Contract cleaners in schools, clinics, shops and offices can't fill their evening shifts, and big scrubbing machines don't fit between furniture. They need an autonomous floor scrubber that wets, scrubs and dries hard indoor floors unattended, among people and near open stairs, then returns to its dock. One untrained person must fill, empty and rinse it without tools. The same person must be able to tow a stopped machine by its folding handle, even with the power off. Two people lift it into a van. It meets water, mild detergent and grit at 5 to 40 °C.

The dock exists. It feeds 29 V at up to 13 A into two contacts on the machine's front, one above the other, 31 mm apart and centred 247 mm above the floor.

We assemble and test in our own hall. Around us are the usual suppliers: foundries, machine shops, plastics and rubber processors, printers, extruders, sheet, tube and wire shops, platers and electronics assemblers.

| Target | Value |
|---|---|
| Output | 2,000 a year |
| Cleaning rate at 0.5 m/s | at least 700 m²/h |
| Clean water per fill | 10 litres, dirty water kept apart |
| Standard scrubbing at 0.5 m/s per charge | 5 h |
| Electrical system | 25.6 V nominal |
| Length and width, handle folded | at most 600 mm each |
| Height, handle folded | at most 700 mm |
| Mass, empty | at most 50 kg |
| Travel speed | at least 0.7 m/s |
| Ramp, tank full | start, stop and hold on 1 in 12, also without power |
| Stairs | stops before the edge at any speed it drives |
| Handle in use | grip at least 750 mm above the floor |
| Safety | IEC 63327; emergency stop to ISO 13850 |
| Works cost | at most €3,000, tools written off over three years |

---

**Width, ramp and stairs**

700 m²/h at 0.5 m/s needs 700 / 1,800 = 0.39 m of scrubbed width. I take 440 mm, which gives 792 m²/h and leaves something for overlap.

One disc brush would be simplest. But a 400 mm disc, a squeegee behind it and 140 mm wheels behind that use up the whole 600 mm of length, and the castors have no place. A roller of 70 x 440 mm needs about a sixth of the disc's length. So the order from the front is castor, roller, squeegee, drive wheels. The wheels run 205 mm behind the roller with their outer faces 441 mm apart, so on a straight run they roll on dried floor.

I aim for 40 kg empty and allow 3 kg over. With 10 kg of water that is 53 kg. A ramp of 1 in 12 pulls back with 53 x 9.81 / 12 = 43 N. Starting up it at 0.5 m/s² adds 27 N and rolling about 10 N, so 80 N in all, or 80 x 0.07 / 2 = 2.8 N m per wheel.

Geared motors could give that, but one 100 mm long inboard of each wheel would reach the space where the scrubbing gear hangs. Hub motors of 140 x 45 mm keep the middle free. They give 4.5 N m, 10 at peak, and 655°/s, which is 0.8 m/s.

Each has a spring-applied brake of 3.2 N m, so a dead machine holds with 2 x 3.2 / 0.07 = 91 N against 43. From 0.8 m/s, with 0.1 s of delay, those brakes stop the full machine in 270 mm on the level and 440 mm down the ramp. Two sensors therefore look at the floor 480 mm ahead of the front castor. Four short-range sensors under the front and back guard reversing and turning, both held to 0.1 m/s.

The rear castor is sprung, with 12 mm of travel. A rigid one would lift the drive wheels at the foot of a ramp.

**Ten litres, held twice**

Two tanks stacked as drawers at the back would be easy to mould. But then the dirty tank's air and water joints lie on sliding faces, which scrape and leak. I let the dirty tank hang in a central well and come out upward. Its own weight then presses it onto two soft bellows seals. The height limit allows a tall, narrow tank, 413 mm from floor to rim. The clean tank is a U round that well and slides off backward. Both straddle the drive axle, so the balance changes little as water passes from one to the other. The 9 kg battery lies across the machine ahead of the well and keeps the nose down.

A 150 W fan draws about 15 kPa. On a cover of 230 x 148 mm that is 510 N, which helps the gasket but would cave in the tank's wide walls, so a loose baffle props them. Level studs stop the work at about 9.5 litres, and a float shuts the air 13 mm higher. Whatever still spills runs down the well and out through an 8 mm drain, away from the electrics.

**A scrubbing unit that comes out by hand**

Rinsing without tools means that roller, chamber and squeegee leave as one module. It slides out to the right on a T-rail, behind a magnet-held flap, against a ball detent of 15 to 30 N. The drive stays in the machine: a 0.38 N m motor and a 15 to 40 tooth belt give 1 N m at the roller. A cone and a crown of pointed teeth let the roller find its shaft at any angle.

The module must rise 25 mm for travel and float when it works. A single hinge would tilt the squeegee, so I use parallel links 80 mm long, with the upper pair welded to one tube so that both sides rise together. A cam with 15 mm of throw lifts them. Carrier and module weigh roughly 3.5 kg and two springs add about 25 N, so it takes (34 + 25) x 0.015 = 0.9 N m. The worm gear motor gives 3.5 and locks itself. A slot in the cam's strap lets the module follow the floor 5 mm down and 3 mm up.

If the module catches on a sill, the wheels can push with 2 x 10 / 0.07 = 290 N. Whether rail, links and hanger bear that, with the sill at one end, has to be worked out.

**What 2,000 a year and €3,000 allow**

Three years make 6,000 machines. A large moulding tool at, say, €60,000 is €10 a machine. Thermoformed shells save the tool, but every boss and rib then has to be trimmed or glued by hand. So shells, tanks and decks are injection moulded: PC-ABS for the outer shells, ABS for the clean tank and the parts inside, PP for the skirt that takes the knocks, and glass-filled PP or nylon where load meets water. They have draft and mostly 2.5 to 3 mm walls, and slides form their side openings. The clean tank is closed by a moulded floor, welded on a flat hot plate.

A press die for the chassis would have to be changed with every moved hole. The frame is laser-cut, bent sheet instead: a 3 mm S355 chassis, six 16 mm aluminium posts and a 3 mm upper frame. Metal parts in the wet are mostly stainless, anodised or powder-coated. The handle is one bent tube, with no cast arms to tool.

**Power, stop and leads**

Fan at 70% speed takes 52 W, roller 50, wheels 27, brakes 5, water 5 and electronics 44: 183 W. A 42 Ah battery holds 1,075 Wh. Using 90% gives 968 / 183 = 5.3 h, and the dock refills it in 42 / 13 = 3.2 h plus the taper.

The stop button has two contacts, each dropping one of two relays in series, so one welded relay can't keep the motors live. For towing, a latching button in the battery bay feeds the brakes alone. The last 10% of charge holds them open for about 5 h.

Leads rise between the front posts, out of the scanner's view, and a loop feeds the moving carrier. Water runs in 6 mm tube with push-in ports.

**Putting it together**

The chassis is welded, then takes posts, pump, valve and scanner. Lift, carrier and module go in from below, then wheels and castors. Skirt, deck and well follow from above, then the battery from the side and the upper frame on top. The front shell slides on with only two screws, hidden behind the clean tank, and its leads hang in loops long enough to unplug. The head closes next, then come handle and tanks. Pump, valve and scanner come off from below.

**Check against the brief**

- Output: the processes suit 2,000 a year.
- Cleaning rate: met, 792 m²/h before overlap. A strip of about 32 mm stays unscrubbed along a wall.
- Water: 10 litres by estimate, to be confirmed by filling. But the level studs stand 18 mm above the tank's floor, so about 1.2 litres stay behind. The outlet needs a pick-up reaching the floor, and the studs a lower place. Dirty water stops at 9.5, so 10 litres that all came back would end slightly early. At the pump's full 0.3 l/min the usable 8.8 last only 29 minutes.
- Run time: not shown. 5.3 h is only 6% over, on estimated loads. If they measure above 968 / 5 = 194 W, the battery must grow. With fan and roller at full power it is about 3 h.
- Electrical system: met, 25.6 V, and the contacts match the dock.
- Size: met, 503 x 503 x 629 mm over the stop button, with the folded handle inside the footprint.
- Mass: 40 kg, or 43 with my allowance, is an aim until the parts' masses are added up. Two people then lift about 22 kg each, by grips at the sides.
- Travel speed: met, 0.8 m/s, to be slowed to 0.5 for ramps down.
- Ramp: torque and brakes suffice; grip on a wet ramp is to be tested.
- Stairs: not met nearly alongside an edge; head-on to be tested, also on wet tyres. On the level 270 mm are needed against 480 seen. Down a ramp at 0.8 m/s it would be 440, a thin margin. So the computer must be set to slow the machine to 0.5 m/s ahead of any ramp down, where it then needs 0.05 + 0.25 / (2 x 0.91) = 0.19 m. Nearly alongside an edge, a wheel can cross it unseen, as the beams lie 146 mm off centre and the wheels 198. Sensors further out must cover that.
- Handle: grip met, at 850 mm; towing without power not met. It tows only; pushed, it folds. Before the design is released, a catch must lock it open, or on a ramp the machine runs into whoever tows it. The full machine's 43 N, held at the grip 0.30 m above the pivot, turn the handle with 13 N m. At the stop pin's radius of 15 mm that is about 870 N, so where the catch bites, how the moulded hub bears it and how a hand frees it have to be worked out. The brake release is behind the locked battery door, so the key must be at hand. Once the battery has cut itself off, a charged one must go in before the brakes release. The release button also latches, so a machine let go on a ramp rolls away. In the released design, a sprung button on the handle, with a small battery of its own, must replace it, so that the brakes close when it is let go. How large that battery must be, what keeps it charged and how the button's lead passes the pivot have to be worked out. The model still lacks this sprung button and the catch. The module also needs a hand lift: if power fails at work, the worm keeps it down, with only 3 mm to clear a sill.
- Tool-free care: met for tanks and module, though one person's lift of a full tank is to be tried. Changing the roller takes two screws.
- Water, detergent, grit, 5 to 40 °C and the return to the dock: to be tested, first whether detergent cracks the ABS at screws and clips.
- Safety standards: to be tested. With no bumper, how reliably scanner and sonars stop it for people must be worked out.
- Cost: not costed. Parts and assembly must be priced against €3,000 before release. Sheet frame, bent handle, moulded shells and bought drives serve it.

design.py (build123d, millimetres) builds the pieces and their assembly, and ends with product, the parts list, where each made piece names the folder of its shop programs. Its other words: bodies: what moves as one, the first standing still; joins: how the copies of a body hold; joints: a tree, each at 0 in the pose drawn; flexible: thin and springy; loops: pins that close a linkage; couples: gears, screws, belts and cables; followers: pushed along until they touch; rolls: how it runs on the floor; springs: their two ends; cables: drawn only; order: each copy with the way it comes from, and how far; show: about six seconds of the product at work; set: formed after fitting; along: threaded on before the wire is fixed; limbs: a latch, tab or flap that bends as part of its piece; carries: the load of its use; yearly: how many are made in a year; spec: the ratings, loads, sizes and flows of such a product; drives: what moves each axis; tools: tool points with their payload. Part 1 of 6:

FILE: design.py
"""Autonomous floor scrubber, 503 x 503 x 629, with a folding handle. The front is -y, the robot's left +x."""
import math

from build123d import *


# ---- mouldings and sheet
WALL, THIN_WALL, RIB = 3, 2.5, 1.8
DRAFT, DEEP_DRAFT = 1, 0.6  # degrees
PLATE, SHEET = 3, 2
EAR = 3  # mounting ears of bought units
GAP = 0.5  # between neighbouring covers
BOSS, PILOT = 7.5, 2.8  # for 3.5 tapping screws
SMALL_BOSS, SMALL_PILOT = 6.4, 2.3  # for 2.9 tapping screws
CLEAR = {3: 3.4, 3.5: 4.2, 4: 4.5, 5: 5.5, 6: 6.6}  # clearance holes
CLINCH = {4: (5.4, 7.9), 5: (6.4, 8.7)}  # shank and body of self-clinching nuts
TIGHT, PRESS, BEARING_FIT = 0.08, 0.02, 0.007  # interference in plastics, in metal and at bearings (k5, M7)
INSERT = {3: (4, 6), 4: (5, 8)}  # diameter and length of brass inserts
PITCH = {3: 0.5, 4: 0.7, 5: 0.8, 6: 1, 8: 1.25}  # ISO 261 coarse
SIDES = (1, -1)

# ---- skirt and base deck
BASE_HALF, BASE_CENTRE, BASE_NARROW = 251.5, 70, 3
SKIRT_Z, DECK_Z, BODY_Z = 24, 172, 204
LEDGE_Z, LEDGE_HALF, DECK_HALF = DECK_Z - WALL, 221, 245.3
BULGE_Y, BULGE_Z, BULGE_R, BULGE_REAR, SLOPE = -117, 61, 47, -31, 24
SIDE_CAP_D, SIDE_CAP_T, SIDE_CAP_Y, SIDE_CAP_Z, SIDE_CAP_SLOT = 50, 1.4, -115, 65, (42, 2)
FLAP_X = WALL - BASE_HALF
FLAP_PIVOT, FLAP_KNUCKLE, KNUCKLE_D = (-248, -161.5), (35, 50), 7
FLAP_MAGNET, FLAP_MAGNET_SIZE = (-44, 67), (8, 3)
GRIP_X, GRIP_SCREW_Y, GRIP_SPAN, GRIP_W, GRIP_H, GRIP_BOSS = 229.5, 56, 76, 28, 29, 5
DECK_SCREWS, NOSE_SCREWS = [(s * 182, t * 184) for s in SIDES for t in SIDES], [(s * 155, -183) for s in SIDES]
SLEEVE, SPACER = (5.4, 7), (6.4, 12)  # bore and outside of the steel that takes a screw's force past the plastics
GRIP_SCREWS = [(s * GRIP_X, t * GRIP_SCREW_Y) for s in SIDES for t in SIDES]
PLINTH_HALF, PLINTH_NOSE, PLINTH_SHOULDER = 222, (55, -160), (205, -85)
TOWERS = [(s * x, y) for s in SIDES for x, y in ((70, 195), (138, 164), (170, 60))]
PLINTH_VENTS, PLINTH_VENT_D = [(s * x, 184) for s in SIDES for x in range(100, 157, 14)], 6
RUNNER_X, RUNNER_Y, RUNNER_W, RUNNER_H = 118, (14, 200), 6, 1.5  # guide the clean tank
FLOOR_SCREWS = [(s * 172, y) for s in SIDES for y in (-80, -36)]
LIDAR_Y, LIDAR_D, LIDAR_POCKET = -192, 44, (116, 50, 9)
LIDAR_BASE, LIDAR_EARS = LIDAR_D + 2, [(s * 31, 17) for s in SIDES]  # it comes out downward through the chassis
CATCH_W, CATCH_Z, RELEASE_Z, CATCH_ROOT, CATCH_TOOTH, CATCH_END, CATCH_SCREW_X = 44, 197.5, 183, 160, 208, 238, 12
HARNESS_SLOT = (0, -137, 96, 28)  # x, y, width, length

# ---- tapered body
CENTRE, BODY_HALF, WAIST_HALF, WAIST_Z = 76, 242, 192, 425
TAPER = math.degrees(math.atan((BODY_HALF - WAIST_HALF) / (WAIST_Z - BODY_Z)))
SEAM_Y, FLANGE_HALF, FOOT_R = 8, 168, 1.5
HOOD_Z, HOOD_BASE, HOOD_TOP, HOOD_RISE, HOOD_SCREW_X = 392, (150, 56), (96, 26), 19, 52
HOOD_SLIT, HOOD_WINDOW = (76, 7), (86, 44)
SONAR, FRONT_SONAR_Z, HEAD_SONAR_Z, SIDE_SONAR_Y = (50, 27), 349, 476, 50
SONAR_HOLE = (46, 23)
CONTACT_Z, CONTACT_PITCH, CONTACT_D, CONTACT_RISE, CONTACT_BLOCK = 247, 31, 10, 5, (32, 58, 1.5)
CONTACT_STUD, CONTACT_WASHER, THIN_NUT = 17, (5.3, 15, 1.2), 2.5
TERMINAL = WALL + CONTACT_WASHER[2] + THIN_NUT
DOOR_Z, DOOR_ANGLES, DOOR_REAR, DOOR_GAP = (212, 379), (23, 28), -1, 0.8
DOOR_DEPTH, DOOR_ARMS, DOOR_MAGNETS, DOOR_MAGNET_Y = 13, (-58, 58), (245, 350), -10
DOOR_NOTCH, DOOR_NOTCH_Z = (11, 38), 300
LOCK_Y, LOCK_HEAD, LOCK_PLUG = -40, (23, 2.5), 13
LOCK_D, LOCK_FLATS, LOCK_GRIP, LOCK_CAM, LOCK_NUT = 19, 16, 20.2, (45, 16, 2), (22, 3)  # cam lock 19 x 20
DOOR_MAGNET, ROD_BEARING, SHELL_SCREWS = (5, 2), 10, [(s * 175, 415) for s in SIDES]
ROD_D, ROD_SPAN, LID_PIN_L = 5, (-77.6, 136.4), 24  # hinge pins of door and lid
ARM_R, ARM_T, ARM_W, ARM_EYE, ARM_EDGE, ARM_SCREWS, ARM_GRIP = 29, 4, 16, 11, 22, (38, 51), 3.4  # swan neck
STEP_FACE, ROD_SEAT = DOOR_ARMS[0] - ARM_W / 2 - 0.1, (26, 14, 6)

# ---- clean tank
TANK_TOP = WAIST_Z - 1
WELL_X, WELL_Y, WELL_R = 105, (-14, 135), 20
POCKET_X, POCKET_Y, POCKET_R, POCKET_Z, NOTCH_W = 150, 181, 105, 408, 80
BUCKLE_ANGLE, BUCKLE_W, BUCKLE_Z, RECESS_Z = 20, 72, 381, 350
BUCKLE_SEAT, BUCKLE_SCREW, BUCKLE_ROOT, BUCKLE_PIP, BUCKLE_BITE = 418, (86, 16), 76, 44, 1.5  # from the corner's centre
FILLER, FILLER_D = (52, 158), 26
# Tank and floor are welded on a flat hot plate. Each is moulded with a rib that stands MELT higher, above all else on it.
WELD_Z, WELD_RIB, MELT, BEAD, TRAP_H, CURTAIN, TRAP_W = 210, 2.2, 0.7, 0.6, 2, 1.6, 1.4
OUTLET, OUTLET_D, COUPLING_LIPS = (193, 221), 12, (1, 1.5)  # the coupling floats in a soft grommet
STUD_PITCH, STUD_D, CLEAN_STUDS, WASTE_STUDS = 14, 4, (-150, 225), (25, 533)  # x, z: just above the outlet, and at 9.5 litres
STUD_HEAD = (10, 2)  # a shallow dome, which presses the probe's pin in as the waste tank slides down past it

# ---- head
FRAME_Z, HEAD_Z, BAND_Z, RING_Z, TOP_Z = 431, 434, 453, 581, 606
HEAD_HALF, GROOVE_HALF, RING_HALF, RING_R, TOP_HALF = 191.5, 189.5, 197.5, 17, 174
TOP_SLOPE = 1.8  # degrees; ring, deck and lid rise toward the back
HEAD_TOP, SEAT_Z, LED_Z = RING_Z + 3, 599.5, 586
BAND_SCREWS = [(s * x, y) for s in SIDES for x, y in ((177, -20), (46, -177))]
REAR_SCREWS = [(s * x, y) for s in SIDES for x, y in ((177, 18), (85, 177))]
GROOVE_SCREW_X, GROOVE_SCREW_Z, VENT_X, VENT, VENT_PITCH, VENT_COUNT = 62, 430.8, 45, (2, 3.8), 4, 15
CAMERA_Z, BEZEL, BEZEL_SLIT = 549, (96, 38), (68, 16)
SPEAKER_Y, SPEAKER_Z, GRILLE, GRILLE_PITCH = 55, 561, (33, 3.5), 9
SIM_Z, SIM_HOLE = 547, (74, 48)
SCREEN, SCREEN_Y = (154, 86), -114
SCREEN_MODULE = (165, 100, 7)  # 7 inch panel, bonded under the deck
STOP_AT, STOP_FLUTES = (128, -130), 6
LID_Y, LID_ARM_X, LID_DEPTH, LID_NOTCH = -55.5, 125, 10, (96, 9)
LID_PIVOT = (LID_Y - ARM_EDGE, TOP_Z - LID_DEPTH)
HEAD_POSTS, BRACKET_TOPS, POST_TOP, BRACKET_TOP = [(s * 157, -35) for s in SIDES], [(s * 142, 89) for s in SIDES], 598, 602

# ---- handle
PIVOT_Y, PIVOT_Z, PIVOT_FACE, PIVOT_BOSS = 125, 548, 195, 53
HUB_D, HUB_W, HUB_X, SOCKET_D, SOCKET_L, SOCKET_BLEND, CAP_D = 48, 34, 196, 29, 64, 2, 31
HUB_FLOOR, HUB_WELL, HUB_BORE, HUB_SCREW, SOCKET_ROOT = 15, 26, 12, 53, 17.3
TUBE_D, TUBE_WALL, TUBE_X, TUBE_START = 22, 2, 213, 26
TUBE_RUNS, TUBE_R, TUBE_KNEE, HANDLE_DROOP, HANDLE_SWING = (128, 88), 98, 35, 3, 150
POST_D, POST_L, POST_CHAMFER, POST_BOLTS, STOP_PIN_R, STOP_PIN_D, STOP_PIN_DEPTH, PIVOT_THREAD = 46, 37, 0.5, 14, 15, 8, 14, 15
PIVOT_SCREW, SPRING_H = (10, 20, 8, 13, 16, 7), 1  # ISO 7379; each disc spring is 1.35 high when free
STOP_PIN_ANGLE, BRACKET_X = HANDLE_DROOP - HANDLE_SWING / 2, PIVOT_FACE - POST_L

# ---- frame
CHASSIS_Z, CHASSIS_HALF = 149, 240
UNDER_Z = CHASSIS_Z - PLATE
POST, FRONT_POSTS, REAR_POSTS = 16, [(s * 70, -135) for s in SIDES], [(s * 114, -7) for s in SIDES]
HANDLE_POSTS = [(s * 90, 144) for s in SIDES]  # behind the well
POSTS, POST_HOLES, HEAD_POST_D = FRONT_POSTS + REAR_POSTS + HANDLE_POSTS, (222, 400), 12
POST_DOWEL, POST_DOWEL_AT, POST_DOWEL_DEPTH = (3, 8), 5, 5.5  # clocks each post
# Two edge sensors look out through the lidar slot at the floor 480 ahead of the front castor. From 0.8 m/s, with 0.1 s of delay,
# the brakes stop the full robot in 270, or in 440 down a ramp of 1 in 12.
EDGE_AT, EDGE_DIP, EDGE_SENSOR, EDGE_HOLES, EDGE_LENS = (-168, 229), 24, (11, 31, 20), (25.4, 3), 7  # y, z of the face
EDGE_EAR, EDGE_WINDOW = (139, -177, 249), (9, (-214, -191))  # the board panel's ears, and the slots in the body floor
# Four drop sensors guard turning on the spot and reversing, both held to 0.1 m/s, from which the brakes stop it in 13.
DROP_SENSORS = [(s * 110, t * 218) for s in SIDES for t in SIDES[::-1]]  # 32 and 39 beyond the leading castor's contact
BULKHEAD_Y, BULKHEAD_X, BULKHEAD_Z = REAR_POSTS[0][1] + POST / 2, 106, (208, 420)
COUPLING_Y = BULKHEAD_Y + SHEET + COUPLING_LIPS[0]
HAT_W, HAT_L, HAT_FLANGE, HAT_Z, HAT_HOLES = 84, 44, 22, 76, (44, 26)
# With the clean tank full the weight lies 73 ahead of the axle and holds the nose down with 41 N m, or 29 with the brush pressing.
# A start up a ramp of 1 in 12 takes 18 N m, a stop on the brakes in reverse 24.
WHEEL_D, WHEEL_W, WHEEL_X, WHEEL_Y, AXLE_D, AXLE_FLATS, AXLE_L = 140, 45, 198, 90, 15, 12, 72
BRAKE, STATOR_WEB = (37, 71, 19), (3, 7)  # inside each hub motor
CLAMP, CLAMP_X, CLAMP_SLOT, CLAMP_NIP = (58, 40, 19), WHEEL_X - 48, AXLE_D + 0.1, 0.5
CLAMP_DOWEL, CLAMP_DOWEL_DEPTH, JIG_PIN, HANGER_JIG_X = (4, 12), 8, 5, 70  # hats and hanger are pinned to the chassis for welding
CASTORS, CASTOR_D, CASTOR_W, CASTOR_TRAIL = [(0, -202), (0, 195)], 50, 20, 16
# The rear castor is sprung: it gives 10 at the foot of a ramp, and is the tipping stop before the skirt can touch.
CASTOR_TRAVEL, CASTOR_STEM, CASTOR_CROWN = 12, 12, 54
POST_THREAD, M5_DEPTH, RAIL_THREAD, HOUSING_THREAD, SHAFT_THREAD = 15, 11, 9, 7, 8  # depths of blind threads
GROMMET_HOLE = 20
SEALED = 1.2  # a sealing washer of 1.5, squeezed
CHASSIS_PASSES = {"left": (116, 112), "right": (-116, 112), "roller": (30, -61), "switches": (83, -30), "pump": (112, 168), "water": (188, 142),
                  "lidar": (20, -143)}
FRAME_PASSES = [(s * 36, -152) for s in SIDES]
STRIKE_SCREWS, WELL_SCREWS = [(x, FLAP_MAGNET[0]) for x in (-228, -214)], [(0, 20), (0, 110)]
BRACKET_FEET = [(s * 146, y) for s in SIDES for y in (76, 108)]

# ---- cleaning module and carrier
ROLLER_Y, ROLLER_Z, ROLLER_D, CLEAN_W, CORE_D, CORE_BORE, CORE_KEY = -115, 35, 70, 440, 44, 38, 4
CHAMBER_R, CHAMBER_REAR, CHAMBER_RIM, CHAMBER_SLOPE, CHAMBER_X, PARTITION_Y = 41, -37, 12, 17, (-222, 225), -70
TEE_W, TEE_Z, TEE_X, TEE_PLAY = 26, 81, (-195, 215), (0.2, 0.3)  # play to each side and in height
STRIP_H, STRIP_T, STRIP_NOTCH = 34, 1.5, (7, 8)  # 12 of free lip fold under 5 N a strip, so the brush carries the module
STRIP_PEGS, SQUEEGEE_SCREWS = range(-150, 151, 60), (-200, -180, 180, 200)
HOLDER_Y, HOLDER_H = (PARTITION_Y + STRIP_T + 0.2, CHAMBER_REAR - WALL - STRIP_T), 10
PORT, PORT_Z, NOZZLE_Y, NOZZLE_SCREWS, HOSE_D = (42, 15), 41.5, (-35, -14), [(-23, 35), (-23, 48)], 28
# A ramped land round the port squeezes the foam by 2.2, and by 1.5 where the module stands off by all its play.
PORT_SEAL, PORT_POCKET, PORT_LAND, PORT_RAMP = (52, 25, 6), 3.4, NOZZLE_Y[0] - 0.4, 14
BAR_ANGLE, BAR_SCREW, COVER_DEPTH, CRUSH_RIB, CRUSH = 24, 43.5, 11, 1.6, 0.2
RAIL_X, RAIL_W, RAIL_Z, RAIL_SCREW_Z, RAIL_END_Y = (-200, 226), 36, (77.5, 94), 89.3, 11
PLUNGER_X, PLUNGER_D, PLUNGER_L, PLUNGER_BALL, DETENT = 195, 8, 16, 4.5, 1
DRIP_Y, DRIP_Z, DRIP_D, DRIP_X, DRIP_HOLES, DRIP_CLIPS = -139, 78, 8, 190, range(-170, 171, 68), (-140, 140)
DRIP_WALL, JET_D = 1, 0.8
CARRIER_X, CARRIER_SCREWS = 97, (-70, 0, 70)
BELT_PITCH, BELT_W, PULLEY_TEETH, PINION_TEETH, BELT_SPAN, BELT_ANGLE = 3, 6, 40, 15, 77.8, 47  # 240-3GT
PULLEY_X, PULLEY_W = 231.3, 9
BELT_CASE_R, BELT_CASE_H, BELT_CASE_DOMES, BELT_CASE_WALL, BELT_CASE_EAR = (23, 14), 12, (16.8, 13.7), 1.4, (28, 25)
BRUSH_MOTOR = (ROLLER_Y + BELT_SPAN * math.cos(math.radians(BELT_ANGLE)), ROLLER_Z + BELT_SPAN * math.sin(math.radians(BELT_ANGLE)))
MOTOR_HOLES, MOTOR_L, BELT_TAKE_UP = 31, 110, (-3, 1)  # NEMA 17 face in slots
BEARING, HOUSING_D, HOUSING_L, HOUSING_BOLTS, SEAL = (8, 22, 7), 36, 37, 14.5, (10, 18, 5)  # 608
NOSE_D, NOSE_L = 22, 10  # the housing's cone centres the brush's free end before the shaft meets its hub
SHAFT_X, DOG_X, DOG, BRUSH_HUB_L, DRIVE_HUB_X = (164, 240), 171, (4, 20), 20, 159
CROWN_D, CROWN = 18, (7, 17, 26)  # the drive hub's four teeth: floor of the slots, foot of the flanks, points
SHAFT_FLAT = (BEARING[0] / 2 - 0.6, PULLEY_X - 1 - SHAFT_X[1])

# ---- lift
LINK_L, LINK_W, LIFT, PIN_Y, PIN_Z, PIN_D, PLAY = 80, 18, 25, 0, (55, 105), 8, 0.2
LINK_ANGLE = math.degrees(math.asin(LIFT / 2 / LINK_L))
HANGER_Y = PIN_Y + LINK_L * math.cos(math.radians(LINK_ANGLE))
LINK_X = CARRIER_X + PLAY + 1
CHEEK_PLAY = 0.5  # at each end of what spans the bent cheeks of hanger and carrier
CLIP_X = (LINK_X + PLATE + PLAY, CARRIER_X + CHEEK_PLAY)  # on the lower and the upper pins
PIN_GROOVE, PIN_TAIL, PIN_HEAD = (6, 0.8), 2, (11, 2)  # DIN 6799 groove
ARM_X, TORSION_TUBE = CARRIER_X - PLATE - CHEEK_PLAY - 1, (14, 2)  # the upper links lie inside the cheeks, welded to one tube
SPRING_X, SPRING_D, SPRING_WIRE, SPRING_GROOVE = 107, 8, 1, 1.2  # two springs add 25 N to the module's weight
LINK_GROOVES, CROSS_GROOVES = [[(clip - start, PIN_GROOVE[1]), (SPRING_X - SPRING_GROOVE / 2 - start, SPRING_GROOVE)]
                               for clip, start in zip(CLIP_X, (CARRIER_X - PLATE, 0))]
SINK, RIDE = 5, 3  # lowered, the module follows the floor and the brush's wear so far down, and so far up
CAM_D, CAM_THROW, CAM_W, CAM_Z, LIFT_MOTOR_X, LIFT_SHAFT = 46, (LIFT + SINK) / 2, 9, 74, 45, 18
CAM_HUB, CAM_BORE = (12, CAM_W + PLAY), (8.04, 3.02)  # hexagon and length; diameter and flat
CAM_RISE, CAM_X = PIN_Z[1] - CAM_Z, LIFT_MOTOR_X - LIFT_SHAFT + CAM_W / 2
STRAP_L = CAM_RISE + CAM_THROW - SINK
CAM_ANGLE = math.degrees(math.acos((STRAP_L ** 2 - CAM_THROW ** 2 - CAM_RISE ** 2) / (2 * CAM_RISE * CAM_THROW)))  # from the bottom of its stroke
LIFT_HOLES = [(PIN_Y + y, CAM_Z + z) for y in (-13, 35) for z in (-15, 15)]
LIFT_FEET = [(20, 20), (20, 44)]
FLAG_R, FLAG_W, FLAG_LAG, SWITCH_L, SWITCH_NOSE = 33, 6, 29, 22, 2.5  # a flag on the cam's shaft meets a switch at each dead centre

# ---- water and air
PUMP_AT, PUMP_FEET, VALVE_AT, VALVE_FEET = (-30, 142), 26, (64, 142), 19  # both hang under the chassis, in reach
WATER_TUBE, PUSH_IN = (6, 4), (11, 14, 12)  # polyurethane tube, and the outside, length and depth of each push-in port that takes it
PUMP_PORTS, VALVE_PORT, COUPLING_PORT, ELBOW_PORT = ((30, 0, -11), (13, -17, -14)), (15, 11), 18, (6, 0, 4)  # their roots
TUBE_PASS = (OUTLET[0], -52)
PIPE_AT, PIPE_D, PIPE_WALL, PIPE_Z = (-80, 110), 32, 2, (132, 451)
SEAL_H, SEAL_GAP, SEAL_LIP, SEAL_BORE, GASKET_T = 14, 11, 1, 25, 3  # the bellows seals are pressed in 3 of their 6
WASTE_Z, WASTE_STEP, WASTE_RIM, WASTE_X, WASTE_Y, WASTE_PLAY = 155, 440, 568, 115, (-13, 135), 1
WASTE_GROOVES, WASTE_GROOVE, WASTE_GROOVE_X = (375, 455), (10, 0.6), (-60, 80)
BAFFLE_T, BAFFLE_TOP, BAFFLE_WINDOW, BAFFLE_PITCH = 5, 552, (86, 36), 80
CHANNEL, CHANNEL_Z, RISER_Z, RISER_D = 26, 489, 515, 30
COVER_Z, COVER_RIB, FILTER_W, FILTER_Y, FILTER_L, FILTER_T, PLENUM = 570, 14, 204, (-55, 72), 76, 14, 6
CLIP_Y, CLIP, CLIP_FACE, LUG, LUG_Z = (20, 102), (26, 24, 2), THIN_WALL + GAP, (14, 9), 554  # the cover's six loops and their lugs
FILTER_AT, FILTER_TOP = FILTER_Y[1] - THIN_WALL - 0.2 - FILTER_L / 2, COVER_Z + THIN_WALL + FILTER_T + 2 * PLENUM
# Rising water meets the studs, shuts the float 13 higher, reaches the bellows' mouth at 15 and its crest at 34
BELLOWS_REACH, BELLOWS_R, BELLOWS_TURN, BEND_Z, MOUTH_Z, BAG_D = 72, 22, -10, 560, 548, 52
DOME_W, DOME_TOP = RISER_D + 9, BEND_Z + BELLOWS_R + RISER_D / 2 + 4
BAIL_Y, BAIL_Z, BAIL_L, BAIL_SCREW = 62, 553, 84, (6, 12, 5, 9.5, 10, 4.5)  # ISO 7379 screw
BAIL_X, BAIL_ARM, BAIL_TAIL, BAIL_BAR, BAIL_CORNERS = 123, 5, 8, (13, 14), (31, 45)  # the bar is an H, so deep and so wide
BAIL_PAD, BAIL_PAD_X = (22, 50), WASTE_X + 0.3
BAIL_FIN = (60, 46)  # x and height of the tab by which the folded bail is raised
FLOAT_AT, FLOAT_D, FLOAT_BORE, FLOAT_SEAT, CAGE_DEPTH, CAGE_HOLE = (70, 30), 40, 30, 4, 66, 9
FLOAT_Z = COVER_Z - CAGE_DEPTH + math.sqrt(FLOAT_D ** 2 / 4 - CAGE_HOLE ** 2)
FLOAT_RISE = COVER_Z - FLOAT_SEAT - math.sqrt(FLOAT_D ** 2 - FLOAT_BORE ** 2) / 2 - FLOAT_Z
FAN_X, FAN_Y, FAN_Z, FAN_D, FAN_L, FAN_BOLTS, FAN_OUTLET = -70, -61, 501, 100, 62, 50, (-10, -106, 532)
FAN_FEET, FAN_MOUNT, FAN_FOAM, FAN_SCREW = [(FAN_X + s * 32, FAN_Y + 16) for s in SIDES], 4, 6, (5, 6, 4, 8, 9, 4)
ELBOW_BORE, ELBOW_LEGS, ELBOW_BOLTS = 27, (26, 29), 23
AIR_PORT, AIR_SLEEVE = (FAN_X, FAN_Y + ELBOW_LEGS[0]), (20, 3)  # length of the sleeve on the elbow, and the gap that it bridges
LINER_T, SHELF_Z, LINER_PLAY, LINER_LAP, DRIP_LIP = 2.2, 544, 1.2, 4, (1.5, 3)  # the upper well
LINER_SCREWS, TANK_SEATS = [(s * 110.6, y) for s in SIDES for y in (24, 62)], [(s, y) for s in SIDES for y in (10, 43, 76)] + [(1, 110)]
HATCH = [(2 * WASTE_X + 39, (LID_Y - 1, BAIL_Y + 11), 3), (2 * WASTE_X + 29, (0, BAIL_Y + BAIL_L + BAIL_BAR[0] + 2), 46)]  # width, y, radius
DRAIN, DRAIN_D = (-70, 30), 8  # what is spilt into the wells leaves under the robot
EXHAUST_START, EXHAUST_AT, EXHAUST_R, EXHAUST_WALL, EXHAUST_CLIP = (138, -11.5, 517), (11, 153), 42, 1.2, (92, 494)
DUCT_W, DUCT_Y, DUCT_Z = NOTCH_W - 4, (WELL_Y[1] + GAP, POCKET_Y + 4), POCKET_Z + 5  # ends in the clean tank's rear notch

# ---- electrics
VOLTS, FUSE_AT = 25.6, (-32, -12)
BATTERY, BATTERY_Y, BATTERY_Z, TRAY_X, STRAP_X, KEEPER_HOLE = (290, 96, 160), -67, 213, 182, -135, 14
BAY_X, BUTTON_Z, BRAKE_BUTTON_Z, SOCKET_Z = -165, 295, 319, 270
BAY_Y, TRAY_Z = BATTERY_Y - BATTERY[1] / 2 - 1, BODY_Z + WALL + SHEET
PANEL_Y, PANEL_X, PANEL_Z = -145, 135, (212, 410)
POWER_BOARD, MOTION_BOARD, HEAD_BOARD = (110, 94), (110, 66), (66, 50)
BOARD_EDGE, BOARD_T, STANDOFF_D, STANDOFF_L = 4, 1.6, 4.2, 10
BOARD_Y, BOARD_Z = PANEL_Y + SHEET - STANDOFF_L, FRAME_Z - PLATE + STANDOFF_L
TIE_X, TIE_Z = (-18, 2), (245, 305)  # cable ties round the leads to the chassis
POWER_AT, MOTION_AT, DRIVER_AT, COMPUTER_AT = (-78, 275), (-78, 359), (78, 272), (78, 354)  # x, z
CASE, CASE_EARS, HEAD_BOARD_AT = (86, 70, 26), 49, (86, -135)
STAND_HOLES, STAND_FOOT, CAMERA_STAND_Y, PROBE_Y, PROBE_REACH = 30, 17, -165, -16.3, 1.9
ROUTER_AT, ROUTER_EARS = (-42, 152), 31
PLUG = 1  # a lead's contacts end so far above its board
POWER_PORTS = {"battery": (-48, -15), "charger": (-41, -41), "button": (-47, 6), "motion": (-24, 41), "head": (6, 41), "computer": (46, 24),
               "fan": (45, 7), "wheels": (46, -13), "roller": (45, -33), "release": (-50, 20), "brakes": (46, 33)}
MOTION_PORTS = {"power": (-24, -26), "probe": (-47, 5), "sonar": (-14, 27), "bus": (24, -27), "lift": (44, 20), "pump": (44, 10), "valve": (44, 0),
                "raised": (44, -10), "lowered": (44, -19), "left drop": (38, 28), "right drop": (26, 28),
                "left edge": (10, 28), "right edge": (-47, 17)}
HEAD_PORTS = {"power": (-11, -19), "stop": (10, -19), "computer": (-25, -2), "ring": (26, -3), "left speaker": (18, 6), "right speaker": (10, 6),
              "probe": (-21, 12), "right sonar": (-9, 19), "rear sonar": (3, 19), "left sonar": (15, 19)}


# ================================================================ features
X, Y, Z = Vector(1, 0, 0), Vector(0, 1, 0), Vector(0, 0, 1)
ADD, CUT, KEEP = Mode.ADD, Mode.SUBTRACT, Mode.INTERSECT
STANDING = (Align.CENTER, Align.CENTER, Align.MIN)
ALL = (-700, 700)


def lean(height, angle=DRAFT):
    return height * math.tan(math.radians(angle))


def polar(r, angle, about=(0, 0)):
    return about[0] + r * math.cos(math.radians(angle)), about[1] + r * math.sin(math.radians(angle))


def span(middle, size):
    return middle - size / 2, middle + size / 2


def grid(about, w, h):
    return [(about[0] + s * w / 2, about[1] + t * h / 2) for s in SIDES for t in SIDES]


def pair(about, dx=0, dy=0):
    return [(about[0] + s * dx, about[1] + s * dy) for s in SIDES]


def facing(at, way, across=None):
    """The plane at a point that looks along a way."""
    way = Vector(way).normalized()
    across = Vector(across or (Y if abs(way.X) > 0.9 else X))
    return Plane(at, across - way * across.dot(way), way)


def block(x, y, z, mode=ADD):
    """A box between three pairs of coordinates."""
    with Locations((sum(x) / 2, sum(y) / 2, sum(z) / 2)):
        Box(abs(x[1] - x[0]), abs(y[1] - y[0]), abs(z[1] - z[0]), mode=mode)


def pegs(points, way, d, length, draft=0, mode=ADD):
    """Round bosses, d across at their roots."""
    with Locations(*[facing(p, way).location for p in points]):
        if draft:
            Cone(d / 2, d / 2 - lean(length, draft), length, align=STANDING, mode=mode)
        else:
            Cylinder(d / 2, length, align=STANDING, mode=mode)


def holes(points, way, d, depth, draft=0):
    pegs(points, way, d, depth, draft, CUT)


def level(points, z):
    return [(x, y, z) for x, y in points]


def abreast(points, x):
    return [(x, y, z) for y, z in points]


def ahead(points, y):
    return [(x, y, z) for x, z in points]


def drawn(sketch, plane, height, draft=0, mode=ADD):
    """A sketch on that plane, extruded with draft."""
    solid = Solid.extrude(sketch.face(), plane.z_dir * height)
    if draft:
        walls = [f for f in solid.faces() if abs(f.normal_at().dot(plane.z_dir)) < 0.01]
        solid = solid.draft(walls, plane, draft if height > 0 else -draft)
    add(solid, mode=mode)


def pad(plane, size, height, r=0, draft=0, mode=ADD):
    """A rectangular boss or pocket on a plane, of that size at its root; r=None gives round ends."""
    with BuildSketch(plane, mode=Mode.PRIVATE) as section:
        if r is None:
            SlotOverall(max(size), min(size), rotation=90 * (size[1] > size[0]))
        elif r:
            RectangleRounded(*size, r)
        else:
            Rectangle(*size)
    drawn(section.sketch, plane, height, draft, mode)


def upright(x, y, z, r=0, draft=0, mode=ADD):
    """A pad between two x and two y, from the first z to the second."""
    pad(facing((sum(x) / 2, sum(y) / 2, z[0]), Z), (abs(x[1] - x[0]), abs(y[1] - y[0])), z[1] - z[0], r, draft, mode)


def outline(plane, corners):
    """A closed sketch through corners (u, v) or (u, v, radius)."""
    if sum(a[0] * b[1] - a[1] * b[0] for a, b in zip(corners, [*corners[1:], corners[0]])) < 0:
        corners = corners[::-1]
    with BuildSketch(plane, mode=Mode.PRIVATE) as sketch:
        Polygon(*[c[:2] for c in corners], align=None)
        for u, v, r in [c for c in corners if len(c) == 3 and c[2]]:
            fillet(sketch.vertices().sort_by_distance((u, v, 0))[0], r)
    return sketch.sketch


def prism(plane, corners, reach, mode=ADD, draft=0):
    """An outline, extruded between two offsets of its plane."""
    drawn(outline(plane.offset(reach[0]), corners), plane.offset(reach[0]), reach[1] - reach[0], draft, mode)


def turned(corners, at=(0, 0, 0), way=Z, mode=ADD):
    """An outline of (radius, length), revolved."""
    seat = facing(at, way)
    revolve(outline(Plane(at, seat.x_dir, -seat.y_dir), corners), Axis(at, way), mode=mode)


def folded(plane, path, t, reach):
    """Sheet of thickness t on the left of a path of square bends; the inside radius is t."""
    ways = [(Vector(b) - Vector(a)).normalized() for a, b in zip(path, path[1:])]
    near, far = [], []
    for point, before, after in zip(path, [ways[0], *ways], [*ways, ways[-1]]):
        turn = round(before.cross(after).Z)
        other = Vector(point) + Z.cross(before + after) * (t if turn else t / 2)
        near.append((*point, {1: 2 * t, -1: t, 0: 0}[turn]))
        far.append((other.X, other.Y, {1: t, -1: 2 * t, 0: 0}[turn]))
    prism(plane, near + far[::-1], reach)


def skin(rows, mode=ADD, centre=CENTRE, narrow=0):
    """The rounded square of the robot's plan, between two rows of (z, half width)."""
    (z0, half), (z1, end) = rows
    pad(Plane.XY.offset(z0), (2 * half - narrow, 2 * half), z1 - z0, half - centre, math.degrees(math.atan((half - end) / (z1 - z0))), mode)


def base_skin(rows, mode=ADD):
    skin(rows, mode, BASE_CENTRE, BASE_NARROW)


def slab(half, z0, z1):
    return [(z0, half), (z1, half)]


def skirt_rows(z0, z1, inset=0):
    return [(z, BASE_HALF - lean(z - SKIRT_Z) - inset) for z in (z0, z1)]


def body_half(z, inset=0):
    return BODY_HALF - lean(z - BODY_Z, TAPER) - inset / math.cos(math.radians(TAPER))


def body_rows(z0, z1, inset=0):
    return [(z, body_half(z, inset)) for z in (z0, z1)]


def head_half(z, inset=0):
    return HEAD_HALF + lean(z - HEAD_Z) - inset


def head_rows(z0, z1, inset=0):
    return [(z, head_half(z, inset)) for z in (z0, z1)]


def on_body(way, z, aside=0):
    """The plane of a flat side of the tapered body."""
    return Plane(way * body_half(z) + Y * aside + Z * z, Z.cross(way), way + Z * lean(1, TAPER))


def on_head(way, z, aside=0):
    return Plane(way * head_half(z) + Y * aside + Z * z, Z.cross(way), way - Z * lean(1))


def spot(plane, u=0, v=0, w=0):
    return plane.from_local_coords((u, v, w))


def shifted(plane, u=0, v=0, w=0):
    return Plane(spot(plane, u, v, w), plane.x_dir, plane.z_dir)


def teardrop(y, z, r, rear, bottom, corner, slope=SLOPE):
    """The side outline of the roller's chamber and of the bulges: round in front, sloping behind."""
    def meet(a, p, b, q):
        (ay, az), (by, bz) = polar(1, a), polar(1, b)
        c, d, det = ay * p[0] + az * p[1], by * q[0] + bz * q[1], ay * bz - az * by
        return (c * bz - d * az) / det, (ay * d - by * c) / det
    front, roof = (180 - DRAFT, polar(r, 180 - DRAFT, (y, z))), (90 - slope, polar(r, 90 - slope, (y, z)))
    back, floor = (DRAFT, (rear, SKIRT_Z)), (90, (0, bottom))
    return [meet(*floor, *front), meet(*floor, *back), (*meet(*back, *roof), corner), (*meet(*roof, *front), r)]


def bulge(inset=0, bottom=SKIRT_Z):
    return teardrop(BULGE_Y, BULGE_Z, BULGE_R - inset, BULGE_REAR - inset, bottom, 9 - inset)


def behind_seam(shift, mode):
    """All that lies behind the seam of the tapered body, which leans with the tank's draft."""
    prism(Plane.YZ, [(SEAM_Y + shift + lean(z - WAIST_Z, DEEP_DRAFT), z) for z in (150, 450)] + [(400, 450), (400, 150)], ALL, mode)


def door_plane():
    """Origin on the battery door's axis; x runs toward the free edge, y outward, z up the axis."""
    low, high = [Vector(*polar(body_half(z) - CENTRE, 180 + a, (-CENTRE, -CENTRE)), z) for z, a in zip(DOOR_Z, DOOR_ANGLES)]
    up = (high - low).normalized()
    along = Vector(*polar(1, 180 + sum(DOOR_ANGLES) / 2), lean(1, TAPER)).cross(up).normalized()
    return shifted(Plane((low + high) / 2, along, up), -ARM_EDGE, -DOOR_DEPTH)


def buckle_plane(side):
    """Origin at the centre of a rear corner, on the floor; x points out through the buckle."""
    return Plane((side * CENTRE, CENTRE, 0), (*polar(1, 90 - side * (90 - BUCKLE_ANGLE)), 0), Z)


def on_top(x, y, z):
    """Where a point of the sloping ring, deck or lid lies."""
    return spot(TOP, x, y, z)


TOP = Plane(Pos(0, STOP_AT[1], HEAD_TOP) * Rot(TOP_SLOPE, 0, 0) * Pos(0, -STOP_AT[1], -HEAD_TOP))
DOOR, DOOR_EDGE = door_plane(), on_body(-X, DOOR_MAGNETS[0], DOOR_REAR - DOOR_GAP - 0.7)
HOOD = on_body(-Y, HOOD_Z)
LOCK = facing(on_body(-X, DOOR_NOTCH_Z, LOCK_Y).origin, DOOR_EDGE.z_dir, Y)
CONTACTS = on_body(-Y, CONTACT_Z)
EDGE_SENSORS = [facing((s * (EDGE_EAR[0] + SHEET + EDGE_SENSOR[0] / 2), *EDGE_AT), (0, *polar(1, 180 + EDGE_DIP))) for s in SIDES]
EDGE_SCREWS = [tuple(spot(EDGE_SENSORS[0], 0, s * EDGE_HOLES[0] / 2, -EDGE_HOLES[1]))[1:] for s in SIDES]
SONARS = [on_body(-Y, FRONT_SONAR_Z), on_head(Y, HEAD_SONAR_Z), *[on_head(X * s, HEAD_SONAR_Z, SIDE_SONAR_Y) for s in SIDES]]
GRILLES = [on_head(X * s, SPEAKER_Z, SPEAKER_Y) for s in SIDES]
ROLLER, PIVOT, LOBE = (ROLLER_Y, ROLLER_Z), (PIVOT_Y, PIVOT_Z), polar(CAM_THROW, CAM_ANGLE - 90, (PIN_Y, CAM_Z))
BAR_SCREWS = [polar(s * BAR_SCREW, BAR_ANGLE, ROLLER) for s in SIDES]
LIFT_SWITCHES = [polar(FLAG_R, s * 90 - FLAG_LAG, (PIN_Y, CAM_Z)) for s in SIDES]
BELT_CASE = facing((RAIL_X[1] + PLATE, *ROLLER), X, (0, *polar(1, BELT_ANGLE)))
BELT_CASE_SCREWS = pair((BELT_CASE_EAR[0], 0), 0, BELT_CASE_EAR[1])
HATS = [facing((*CASTORS[0], HAT_Z), Z)] + [facing((s * CLAMP_X, WHEEL_Y, HAT_Z), Z, Y) for s in SIDES]
HAT_JIG, HANGER_JIG, CLAMP_DOWELS = pair((0, 0), (HAT_W + HAT_FLANGE + PLATE) / 2), pair((0, HANGER_Y), HANGER_JIG_X), pair((0, 0), HAT_HOLES[0] / 2)
HOUSING_SCREWS = [polar(HOUSING_BOLTS, a, ROLLER) for a in (0, 120, 240)]
RAIL_SCREWS = pair((ROLLER_Y, RAIL_SCREW_Z), RAIL_END_Y)
PIVOT_SCREWS = [polar(POST_BOLTS, STOP_PIN_ANGLE + s * 90, PIVOT) for s in SIDES]
CARRIER_PINS, HANGER_PINS = [(PIN_Y, z) for z in PIN_Z], [(HANGER_Y, z + LIFT / 2) for z in PIN_Z]
SPRING_ENDS = [abreast([HANGER_PINS[0], CARRIER_PINS[1]], s * SPRING_X) for s in SIDES]
KEEPER_SCREWS = pair((0, BATTERY_Y), BATTERY[0] / 2 + KEEPER_HOLE)
STAND_SCREWS = pair((0, CAMERA_STAND_Y + STAND_FOOT), STAND_HOLES / 2)
PANEL_STANDOFFS = [p for at, (w, h) in ((POWER_AT, POWER_BOARD), (MOTION_AT, MOTION_BOARD)) for p in grid(at, w - 2 * BOARD_EDGE, h - 2 * BOARD_EDGE)]
HEAD_STANDOFFS = grid(HEAD_BOARD_AT, HEAD_BOARD[0] - 2 * BOARD_EDGE, HEAD_BOARD[1] - 2 * BOARD_EDGE)
CASE_SCREWS = pair(DRIVER_AT, CASE_EARS) + pair(COMPUTER_AT, CASE_EARS)
GROOVE_SCREWS = [facing(way * (GROOVE_HALF - 0.05) + X * x + Z * GROOVE_SCREW_Z, way)
                 for s in SIDES for way, x in ((X * s, 0), (-Y, s * GROOVE_SCREW_X))]
FRAME_NUTS = {5: BRACKET_FEET, 4: BAND_SCREWS + REAR_SCREWS + FAN_FEET + STAND_SCREWS + LINER_SCREWS + pair(ROUTER_AT, ROUTER_EARS)}
CHASSIS_NUTS = {5: DECK_SCREWS + NOSE_SCREWS + GRIP_SCREWS + TOWERS, 4: WELL_SCREWS}
LIDAR_SCREWS, WATER_STUDS = [(x, LIDAR_Y + y) for x, y in LIDAR_EARS], pair(PUMP_AT, 0, PUMP_FEET) + pair(VALVE_AT, 0, VALVE_FEET)
CHASSIS_STUDS = {5: grid(CASTORS[1], *HAT_HOLES), 4: LIFT_FEET + STRIKE_SCREWS + WATER_STUDS}
MOUTH, DOME = polar(BELLOWS_REACH, BELLOWS_TURN, PIPE_AT), facing((*polar(BELLOWS_REACH / 2, BELLOWS_TURN, PIPE_AT), COVER_Z), Z, (*polar(1, BELLOWS_TURN), 0))
ROD_FOOT = Plane(spot(DOOR, w=STEP_FACE - ROD_SEAT[1] / 2), -DOOR.x_dir, DOOR.y_dir)
CLIPS = [Plane((s * WASTE_X, y, 0), X * s, Z) for s in SIDES for y in CLIP_Y] + [Plane(Y * y, -Y * s, Z) for s, y in zip(SIDES, WASTE_Y)]  # x points out


# ================================================================ base covers
def make_skirt():
    with BuildPart() as pods:
        prism(Plane.YZ, bulge(), (-BASE_HALF, 300))
        upright((-400, BASE_HALF), ALL, (SKIRT_Z, DECK_Z), draft=DEEP_DRAFT, mode=KEEP)
        fillet(pods.faces().sort_by(Axis.X)[-1].edges().sort_by(Axis.Z)[1:], 4)
    with BuildPart() as skirt:
        base_skin(skirt_rows(SKIRT_Z, DECK_Z))
        fillet(skirt.edges().group_by(Axis.Z)[-1], 2)
        add(pods.part)
        base_skin(skirt_rows(SKIRT_Z - 1, LEDGE_Z - WALL, WALL), CUT)
        add(bulge_room(), mode=CUT)
        base_skin(slab(DECK_HALF + GAP, LEDGE_Z, DECK_Z + 1), CUT)
        base_skin(slab(LEDGE_HALF, CHASSIS_Z, DECK_Z), CUT)
        pegs(level(DECK_SCREWS + GRIP_SCREWS, LEDGE_Z - WALL), -Z, SLEEVE[1] + 5.4, LEDGE_Z - WALL - CHASSIS_Z, DRAFT)
        holes(level(DECK_SCREWS + GRIP_SCREWS, LEDGE_Z), -Z, SLEEVE[1] + 0.7, LEDGE_Z - CHASSIS_Z, DEEP_DRAFT)
        holes([(BASE_HALF, SIDE_CAP_Y, SIDE_CAP_Z)], -X, SIDE_CAP_D + 1, SIDE_CAP_T)
        holes([(BASE_HALF, SIDE_CAP_Y, SIDE_CAP_Z)], -X, 6.1, 6)
        # the module's doorway, with a rebate and two hinge lugs for the flap
        prism(Plane.YZ, bulge(WALL, 0), (-260, -240), CUT)
        prism(Plane.YZ, bulge(-GAP, 0), (-260, FLAP_X + 0.3), CUT)
        for z in ((SKIRT_Z, FLAP_KNUCKLE[0] - 0.3), (FLAP_KNUCKLE[1] + 0.3, BULGE_Z)):
            pegs([(*FLAP_PIVOT, z[0])], Z, KNUCKLE_D, z[1] - z[0])
        block((-260, FLAP_PIVOT[0] + 5), span(FLAP_PIVOT[1], 12), (FLAP_KNUCKLE[0] - 0.3, FLAP_KNUCKLE[1] + 0.3), CUT)
        holes([(*FLAP_PIVOT, SKIRT_Z)], Z, 3, BULGE_Z - SKIRT_Z - 5)
    return skirt.part


def bulge_room(inset=WALL):
    with BuildPart() as room:
        prism(Plane.YZ, bulge(inset, 0), ALL)
        upright(span(0, 2 * (BASE_HALF - inset)), ALL, (SKIRT_Z - 1, DECK_Z), draft=DEEP_DRAFT, mode=KEEP)
    return room.part


def make_flap(staked=True):
    with BuildPart() as flap:
        prism(Plane.YZ, bulge(), (-BASE_HALF, FLAP_X))
        fillet(flap.faces().sort_by(Axis.X)[0].edges().sort_by(Axis.Z)[1:], 2)
        for z in ((0, FLAP_KNUCKLE[0]), (FLAP_KNUCKLE[1], DECK_Z)):
            block(ALL, (-200, FLAP_PIVOT[1] + KNUCKLE_D / 2 + GAP), z, CUT)
        block(ALL, (-200, FLAP_PIVOT[1]), ALL, CUT)
        pegs([(*FLAP_PIVOT, FLAP_KNUCKLE[0])], Z, KNUCKLE_D - 0.2, FLAP_KNUCKLE[1] - FLAP_KNUCKLE[0])
        holes([(*FLAP_PIVOT, 0)], Z, 3.3, DECK_Z)
        for y in (-144, -86, -58):  # ribs
            block((FLAP_X, FLAP_X + WALL), span(y, RIB), (31, 73))
        for z in (32, 72):
            block((FLAP_X, FLAP_X + WALL), (-144, -58), span(z, RIB))
        r = FLAP_MAGNET_SIZE[0] / 2
        pegs([(FLAP_X, *FLAP_MAGNET)], X, 2 * r + 4, 4, DRAFT)
        holes([(FLAP_X + 4, *FLAP_MAGNET)], -X, 2 * r, 3.5)
        rim = [(r - 0.6, -0.5), (r, -0.5), (r, 0), (r - 0.6, 0)] if staked else [(r, 0), (r + 0.5, 0), (r + 0.5, 0.5), (r, 0.5)]
        turned(rim, (FLAP_X + 4, *FLAP_MAGNET), X)  # staked hot over the magnet
        holes([(-BASE_HALF, SIDE_CAP_Y, SIDE_CAP_Z)], X, SIDE_CAP_D + 1, SIDE_CAP_T)
        holes([(-BASE_HALF, SIDE_CAP_Y, SIDE_CAP_Z)], X, 6.1, WALL)
    return flap.part


def make_side_cap():
    with BuildPart() as cap:
        turned([(0, -1.5), (2.6, -1.5), (3, -1.1), (3, 0), (SIDE_CAP_D / 2, 0), (SIDE_CAP_D / 2, SIDE_CAP_T, 0.8), (0, SIDE_CAP_T)])
        pad(Plane.XY.offset(SIDE_CAP_T), SIDE_CAP_SLOT, -0.4, None, mode=CUT)
    return cap.part


def plinth(inset=0):
    """The raised middle of the base deck, whose V leaves the lidar its view."""
    (nx, ny), (sx, sy), notch = PLINTH_NOSE, PLINTH_SHOULDER, CATCH_W / 2 + 3 + inset
    half = [(nx - inset / 4, ny + inset), (sx - inset, sy + inset * 0.6), (sx - inset, 260), (notch, 260), (notch, CATCH_ROOT - 12 - inset)]
    with BuildPart() as raised:
        prism(Plane.XY, half + [(-x, y) for x, y in half[::-1]], (LEDGE_Z, BODY_Z - inset), draft=2)
        base_skin([(z, PLINTH_HALF - inset - lean(z - LEDGE_Z, 2)) for z in (LEDGE_Z - 1, BODY_Z + 1)], KEEP)
    return raised.part


def well_shape(z0, z1, grow, mode=ADD, front=WELL_Y[0]):
    """The outside of the tank well, grown all round; it narrows downward."""
    grow -= lean(WAIST_Z - z1, DEEP_DRAFT)
    upright(span(0, 2 * (WELL_X + grow)), (front - grow, WELL_Y[1] + grow), (z1, z0), WELL_R + grow, DEEP_DRAFT, mode)

def make_base_deck():
    with BuildPart() as room:
        add(plinth(WALL))
        for side in SIDES:
            block(span(side * RUNNER_X, RUNNER_W + 2 * WALL), (RUNNER_Y[0] - 5, PLINTH_HALF), (BODY_Z - WALL - RUNNER_H, BODY_Z), CUT)
    with BuildPart() as deck:
        base_skin(slab(DECK_HALF, LEDGE_Z, DECK_Z))
        add(plinth())
        add(room.part, mode=CUT)
        for side in SIDES:  # grooves for the clean tank's runners, flared at the back
            half = [(RUNNER_W / 2 + PLAY, RUNNER_Y[0] - 2), (RUNNER_W / 2 + PLAY, RUNNER_Y[1]), (2 * RUNNER_W, PLINTH_HALF + 10)]
            prism(Plane.XY, [(side * RUNNER_X + s * u, y) for s in SIDES for u, y in half[::s]], (BODY_Z - RUNNER_H - PLAY, BODY_Z), CUT)
        width, length, depth = LIDAR_POCKET
        upright(span(0, width + 5), span(LIDAR_Y, length + 5), (LEDGE_Z, DECK_Z - depth - THIN_WALL), 8.5, 3)
        upright(span(0, width), span(LIDAR_Y, length), (DECK_Z, DECK_Z - depth), 6, 3, CUT)
        holes([(0, LIDAR_Y, DECK_Z)], -Z, LIDAR_D + 2, 20)
        pegs(level(TOWERS, BODY_Z - WALL), -Z, 21, BODY_Z - WALL - CHASSIS_Z, 2)
        holes(level(TOWERS, BODY_Z), -Z, 16, BODY_Z - WALL - CHASSIS_Z, 2)
        holes(level(TOWERS, CHASSIS_Z), Z, CLEAR[5], WALL)
        pegs(level(NOSE_SCREWS, LEDGE_Z), -Z, SLEEVE[1] + 4.8, LEDGE_Z - CHASSIS_Z, DRAFT)
        holes(level(DECK_SCREWS + NOSE_SCREWS + GRIP_SCREWS, DECK_Z), -Z, SLEEVE[1] + 0.6, DECK_Z - CHASSIS_Z, DEEP_DRAFT)
        holes(ahead(PLINTH_VENTS, PLINTH_HALF), -Y, PLINTH_VENT_D, 45)
        pegs(level(FLOOR_SCREWS, BODY_Z - WALL), -Z, BOSS, 9, DRAFT)
        holes(level(FLOOR_SCREWS, BODY_Z), -Z, PILOT, 10)
        catch = [(s * CATCH_SCREW_X, CATCH_ROOT) for s in SIDES]
        pegs(level(catch, DECK_Z), Z, BOSS + 2.5, CATCH_Z - DECK_Z, 2)
        holes(level(catch, CATCH_Z), -Z, PILOT, 11)
        holes(level(catch, LEDGE_Z), Z, 5, CATCH_Z - 13 - LEDGE_Z, 2)
        through = (BODY_Z - WALL, BODY_Z)
        well_shape(*through, GAP, CUT)
        for x, y in POSTS:
            block(span(x, POST + 1), span(y, POST + 1), through, CUT)
        x, y, width, length = HARNESS_SLOT
        upright(span(x, width), span(y, length), through, 8, mode=CUT)
        holes([(*TUBE_PASS, BODY_Z)], -Z, 14, WALL)  # water tube
        holes(level(KEEPER_SCREWS, BODY_Z), -Z, 6, WALL)  # tips of the thumb screws
    return deck.part


def make_grip():
    with BuildPart() as grip:
        upright(span(0, GRIP_W), span(0, 2 * GRIP_SCREW_Y + 22), (0, 3), 8)
        upright(span(0, GRIP_W), span(0, GRIP_SPAN + 4), (0, GRIP_H), draft=3)
        fillet(grip.edges().group_by(Axis.Z)[-1], 3)
        upright(span(0, GRIP_W - 7), span(0, GRIP_SPAN - 3), (0, GRIP_H - 3.5), draft=3, mode=CUT)
        upright(ALL, span(0, GRIP_SPAN - 3), (0, GRIP_H - 9), draft=3, mode=CUT)  # finger room
        pegs([(0, s * GRIP_SCREW_Y, 0) for s in SIDES], Z, SLEEVE[1] + 6, GRIP_BOSS, 3)
        holes([(0, s * GRIP_SCREW_Y, 0) for s in SIDES], Z, SLEEVE[1] + PLAY, GRIP_BOSS)
    return grip.part


def catch_underside():
    return [(CATCH_ROOT - 7, CATCH_Z), (CATCH_TOOTH + 5, CATCH_Z), (CATCH_TOOTH + 8, RELEASE_Z), (CATCH_END, RELEASE_Z)]


def make_tank_catch():
    """A leaf whose tooth stands in the clean tank's floor; its cranked end is the release button."""
    under = catch_underside()
    with BuildPart() as catch:
        prism(Plane.YZ, under + [(y + 2.5 * (0 < k < 3), z + WALL) for k, (y, z) in enumerate(under)][::-1], ALL)
        upright(span(0, CATCH_W), (CATCH_ROOT - 20, CATCH_END), (RELEASE_Z, BODY_Z), 6, DEEP_DRAFT, KEEP)
        upright(span(0, 30), (CATCH_TOOTH, CATCH_TOOTH + 3.4), (CATCH_Z + WALL, BODY_Z + 2), draft=DEEP_DRAFT)
        chamfer(catch.edges().group_by(Axis.Z)[-1].sort_by(Axis.Y)[-1], 2.2)
        pad(facing((0, CATCH_END - 8, RELEASE_Z + WALL), Z), (30, 8), 1, None)
        holes([(s * CATCH_SCREW_X, CATCH_ROOT, CATCH_Z) for s in SIDES], Z, CLEAR[3.5], WALL)
    return catch.part


# ================================================================ tapered body
def doorway(inset):
    """The battery door's outline; its front edge is bevelled so that it swings clear."""
    out = DOOR.y_dir - DOOR.x_dir * lean(1, 20)
    out = (out - DOOR.z_dir * (out.Z / DOOR.z_dir.Z)).normalized()
    edge = Plane(spot(DOOR, ARM_EDGE, DOOR_DEPTH), Z.cross(out), out)
    slant = DOOR.z_dir.dot(edge.x_dir) / DOOR.z_dir.Z
    low, high = DOOR_Z[0] + inset - edge.origin.Z, DOOR_Z[1] - inset - edge.origin.Z
    with BuildPart() as way:
        prism(edge, [(slant * low - inset, low, 9 - inset), (slant * high - inset, high, 9 - inset), (-200, high), (-200, low)], (-130, 50))
        block(ALL, (DOOR_REAR - inset, 400), ALL, CUT)
    return way.part


def window(plane, size, r=None):
    """An opening that is drawn level, and clears that size square to the leaning wall."""
    out, height = plane.x_dir.cross(Z), size[1] * plane.y_dir.Z + WALL * abs(plane.z_dir.Z)
    pad(facing(spot(plane, w=-WALL / 2) - out * 9, out), (size[0], height), 18, r, mode=CUT)


def make_front_shell():
    with BuildPart() as nest:  # two ribs that place the rod seat
        for side in SIDES:
            pad(facing(spot(DOOR, side * (ROD_SEAT[0] / 2 - 1.5), DOOR_DEPTH - WALL, STEP_FACE - 1.5), Z, DOOR.x_dir), (3.6, 8), 20, 0, -DRAFT)
        skin(body_rows(BODY_Z, WAIST_Z, 1), KEEP)
        pad(ROD_FOOT, ROD_SEAT[:2], 20, 3, mode=CUT)
    with BuildPart() as shell:
        skin(body_rows(BODY_Z, WAIST_Z))
        fillet(shell.edges().group_by(Axis.Z)[0], FOOT_R)
        skin(body_rows(BODY_Z - 1, WAIST_Z - WALL, WALL), CUT)
        skin(slab(FLANGE_HALF, WAIST_Z - 5, WAIST_Z + 1), CUT)
        behind_seam(0, CUT)
        add(doorway(0), mode=CUT)
        window(HOOD, HOOD_WINDOW, 4)
        window(SONARS[0], SONAR_HOLE)
        for side in SIDES:
            window(shifted(HOOD, side * HOOD_SCREW_X), (CLEAR[3], CLEAR[3]))
            window(shifted(CONTACTS, 0, side * CONTACT_PITCH / 2), (8.2, 8.2))
        for x, z in SHELL_SCREWS:  # lugs for its only two screws, behind which the clean tank stands
            upright(span(x, 9), (BULKHEAD_Y - 10.5, BULKHEAD_Y), (WAIST_Z - WALL, z - 4.5), draft=DEEP_DRAFT)
            upright(span(x, 5), (BULKHEAD_Y - 8.5, BULKHEAD_Y - 2), (WAIST_Z, z + 4.5), draft=DRAFT, mode=CUT)
        holes(ahead(SHELL_SCREWS, BULKHEAD_Y), -Y, INSERT[4][0], INSERT[4][1] + 1)
        rod = spot(DOOR, w=(WAIST_Z - (ROD_BEARING + 1) / 2 - DOOR.origin.Z) / DOOR.z_dir.Z)  # the door's leaning rod stands in an upright slot
        bearing = facing((rod.X, rod.Y, WAIST_Z), Z, DOOR.z_dir)
        for wall, mode in ((2, ADD), (0, CUT)):
            pad(bearing, (ROD_D + 2.6 + 2 * wall, ROD_D + 0.4 + 2 * wall), -ROD_BEARING, None, DEEP_DRAFT, mode)
        add(nest.part)
    return shell.part
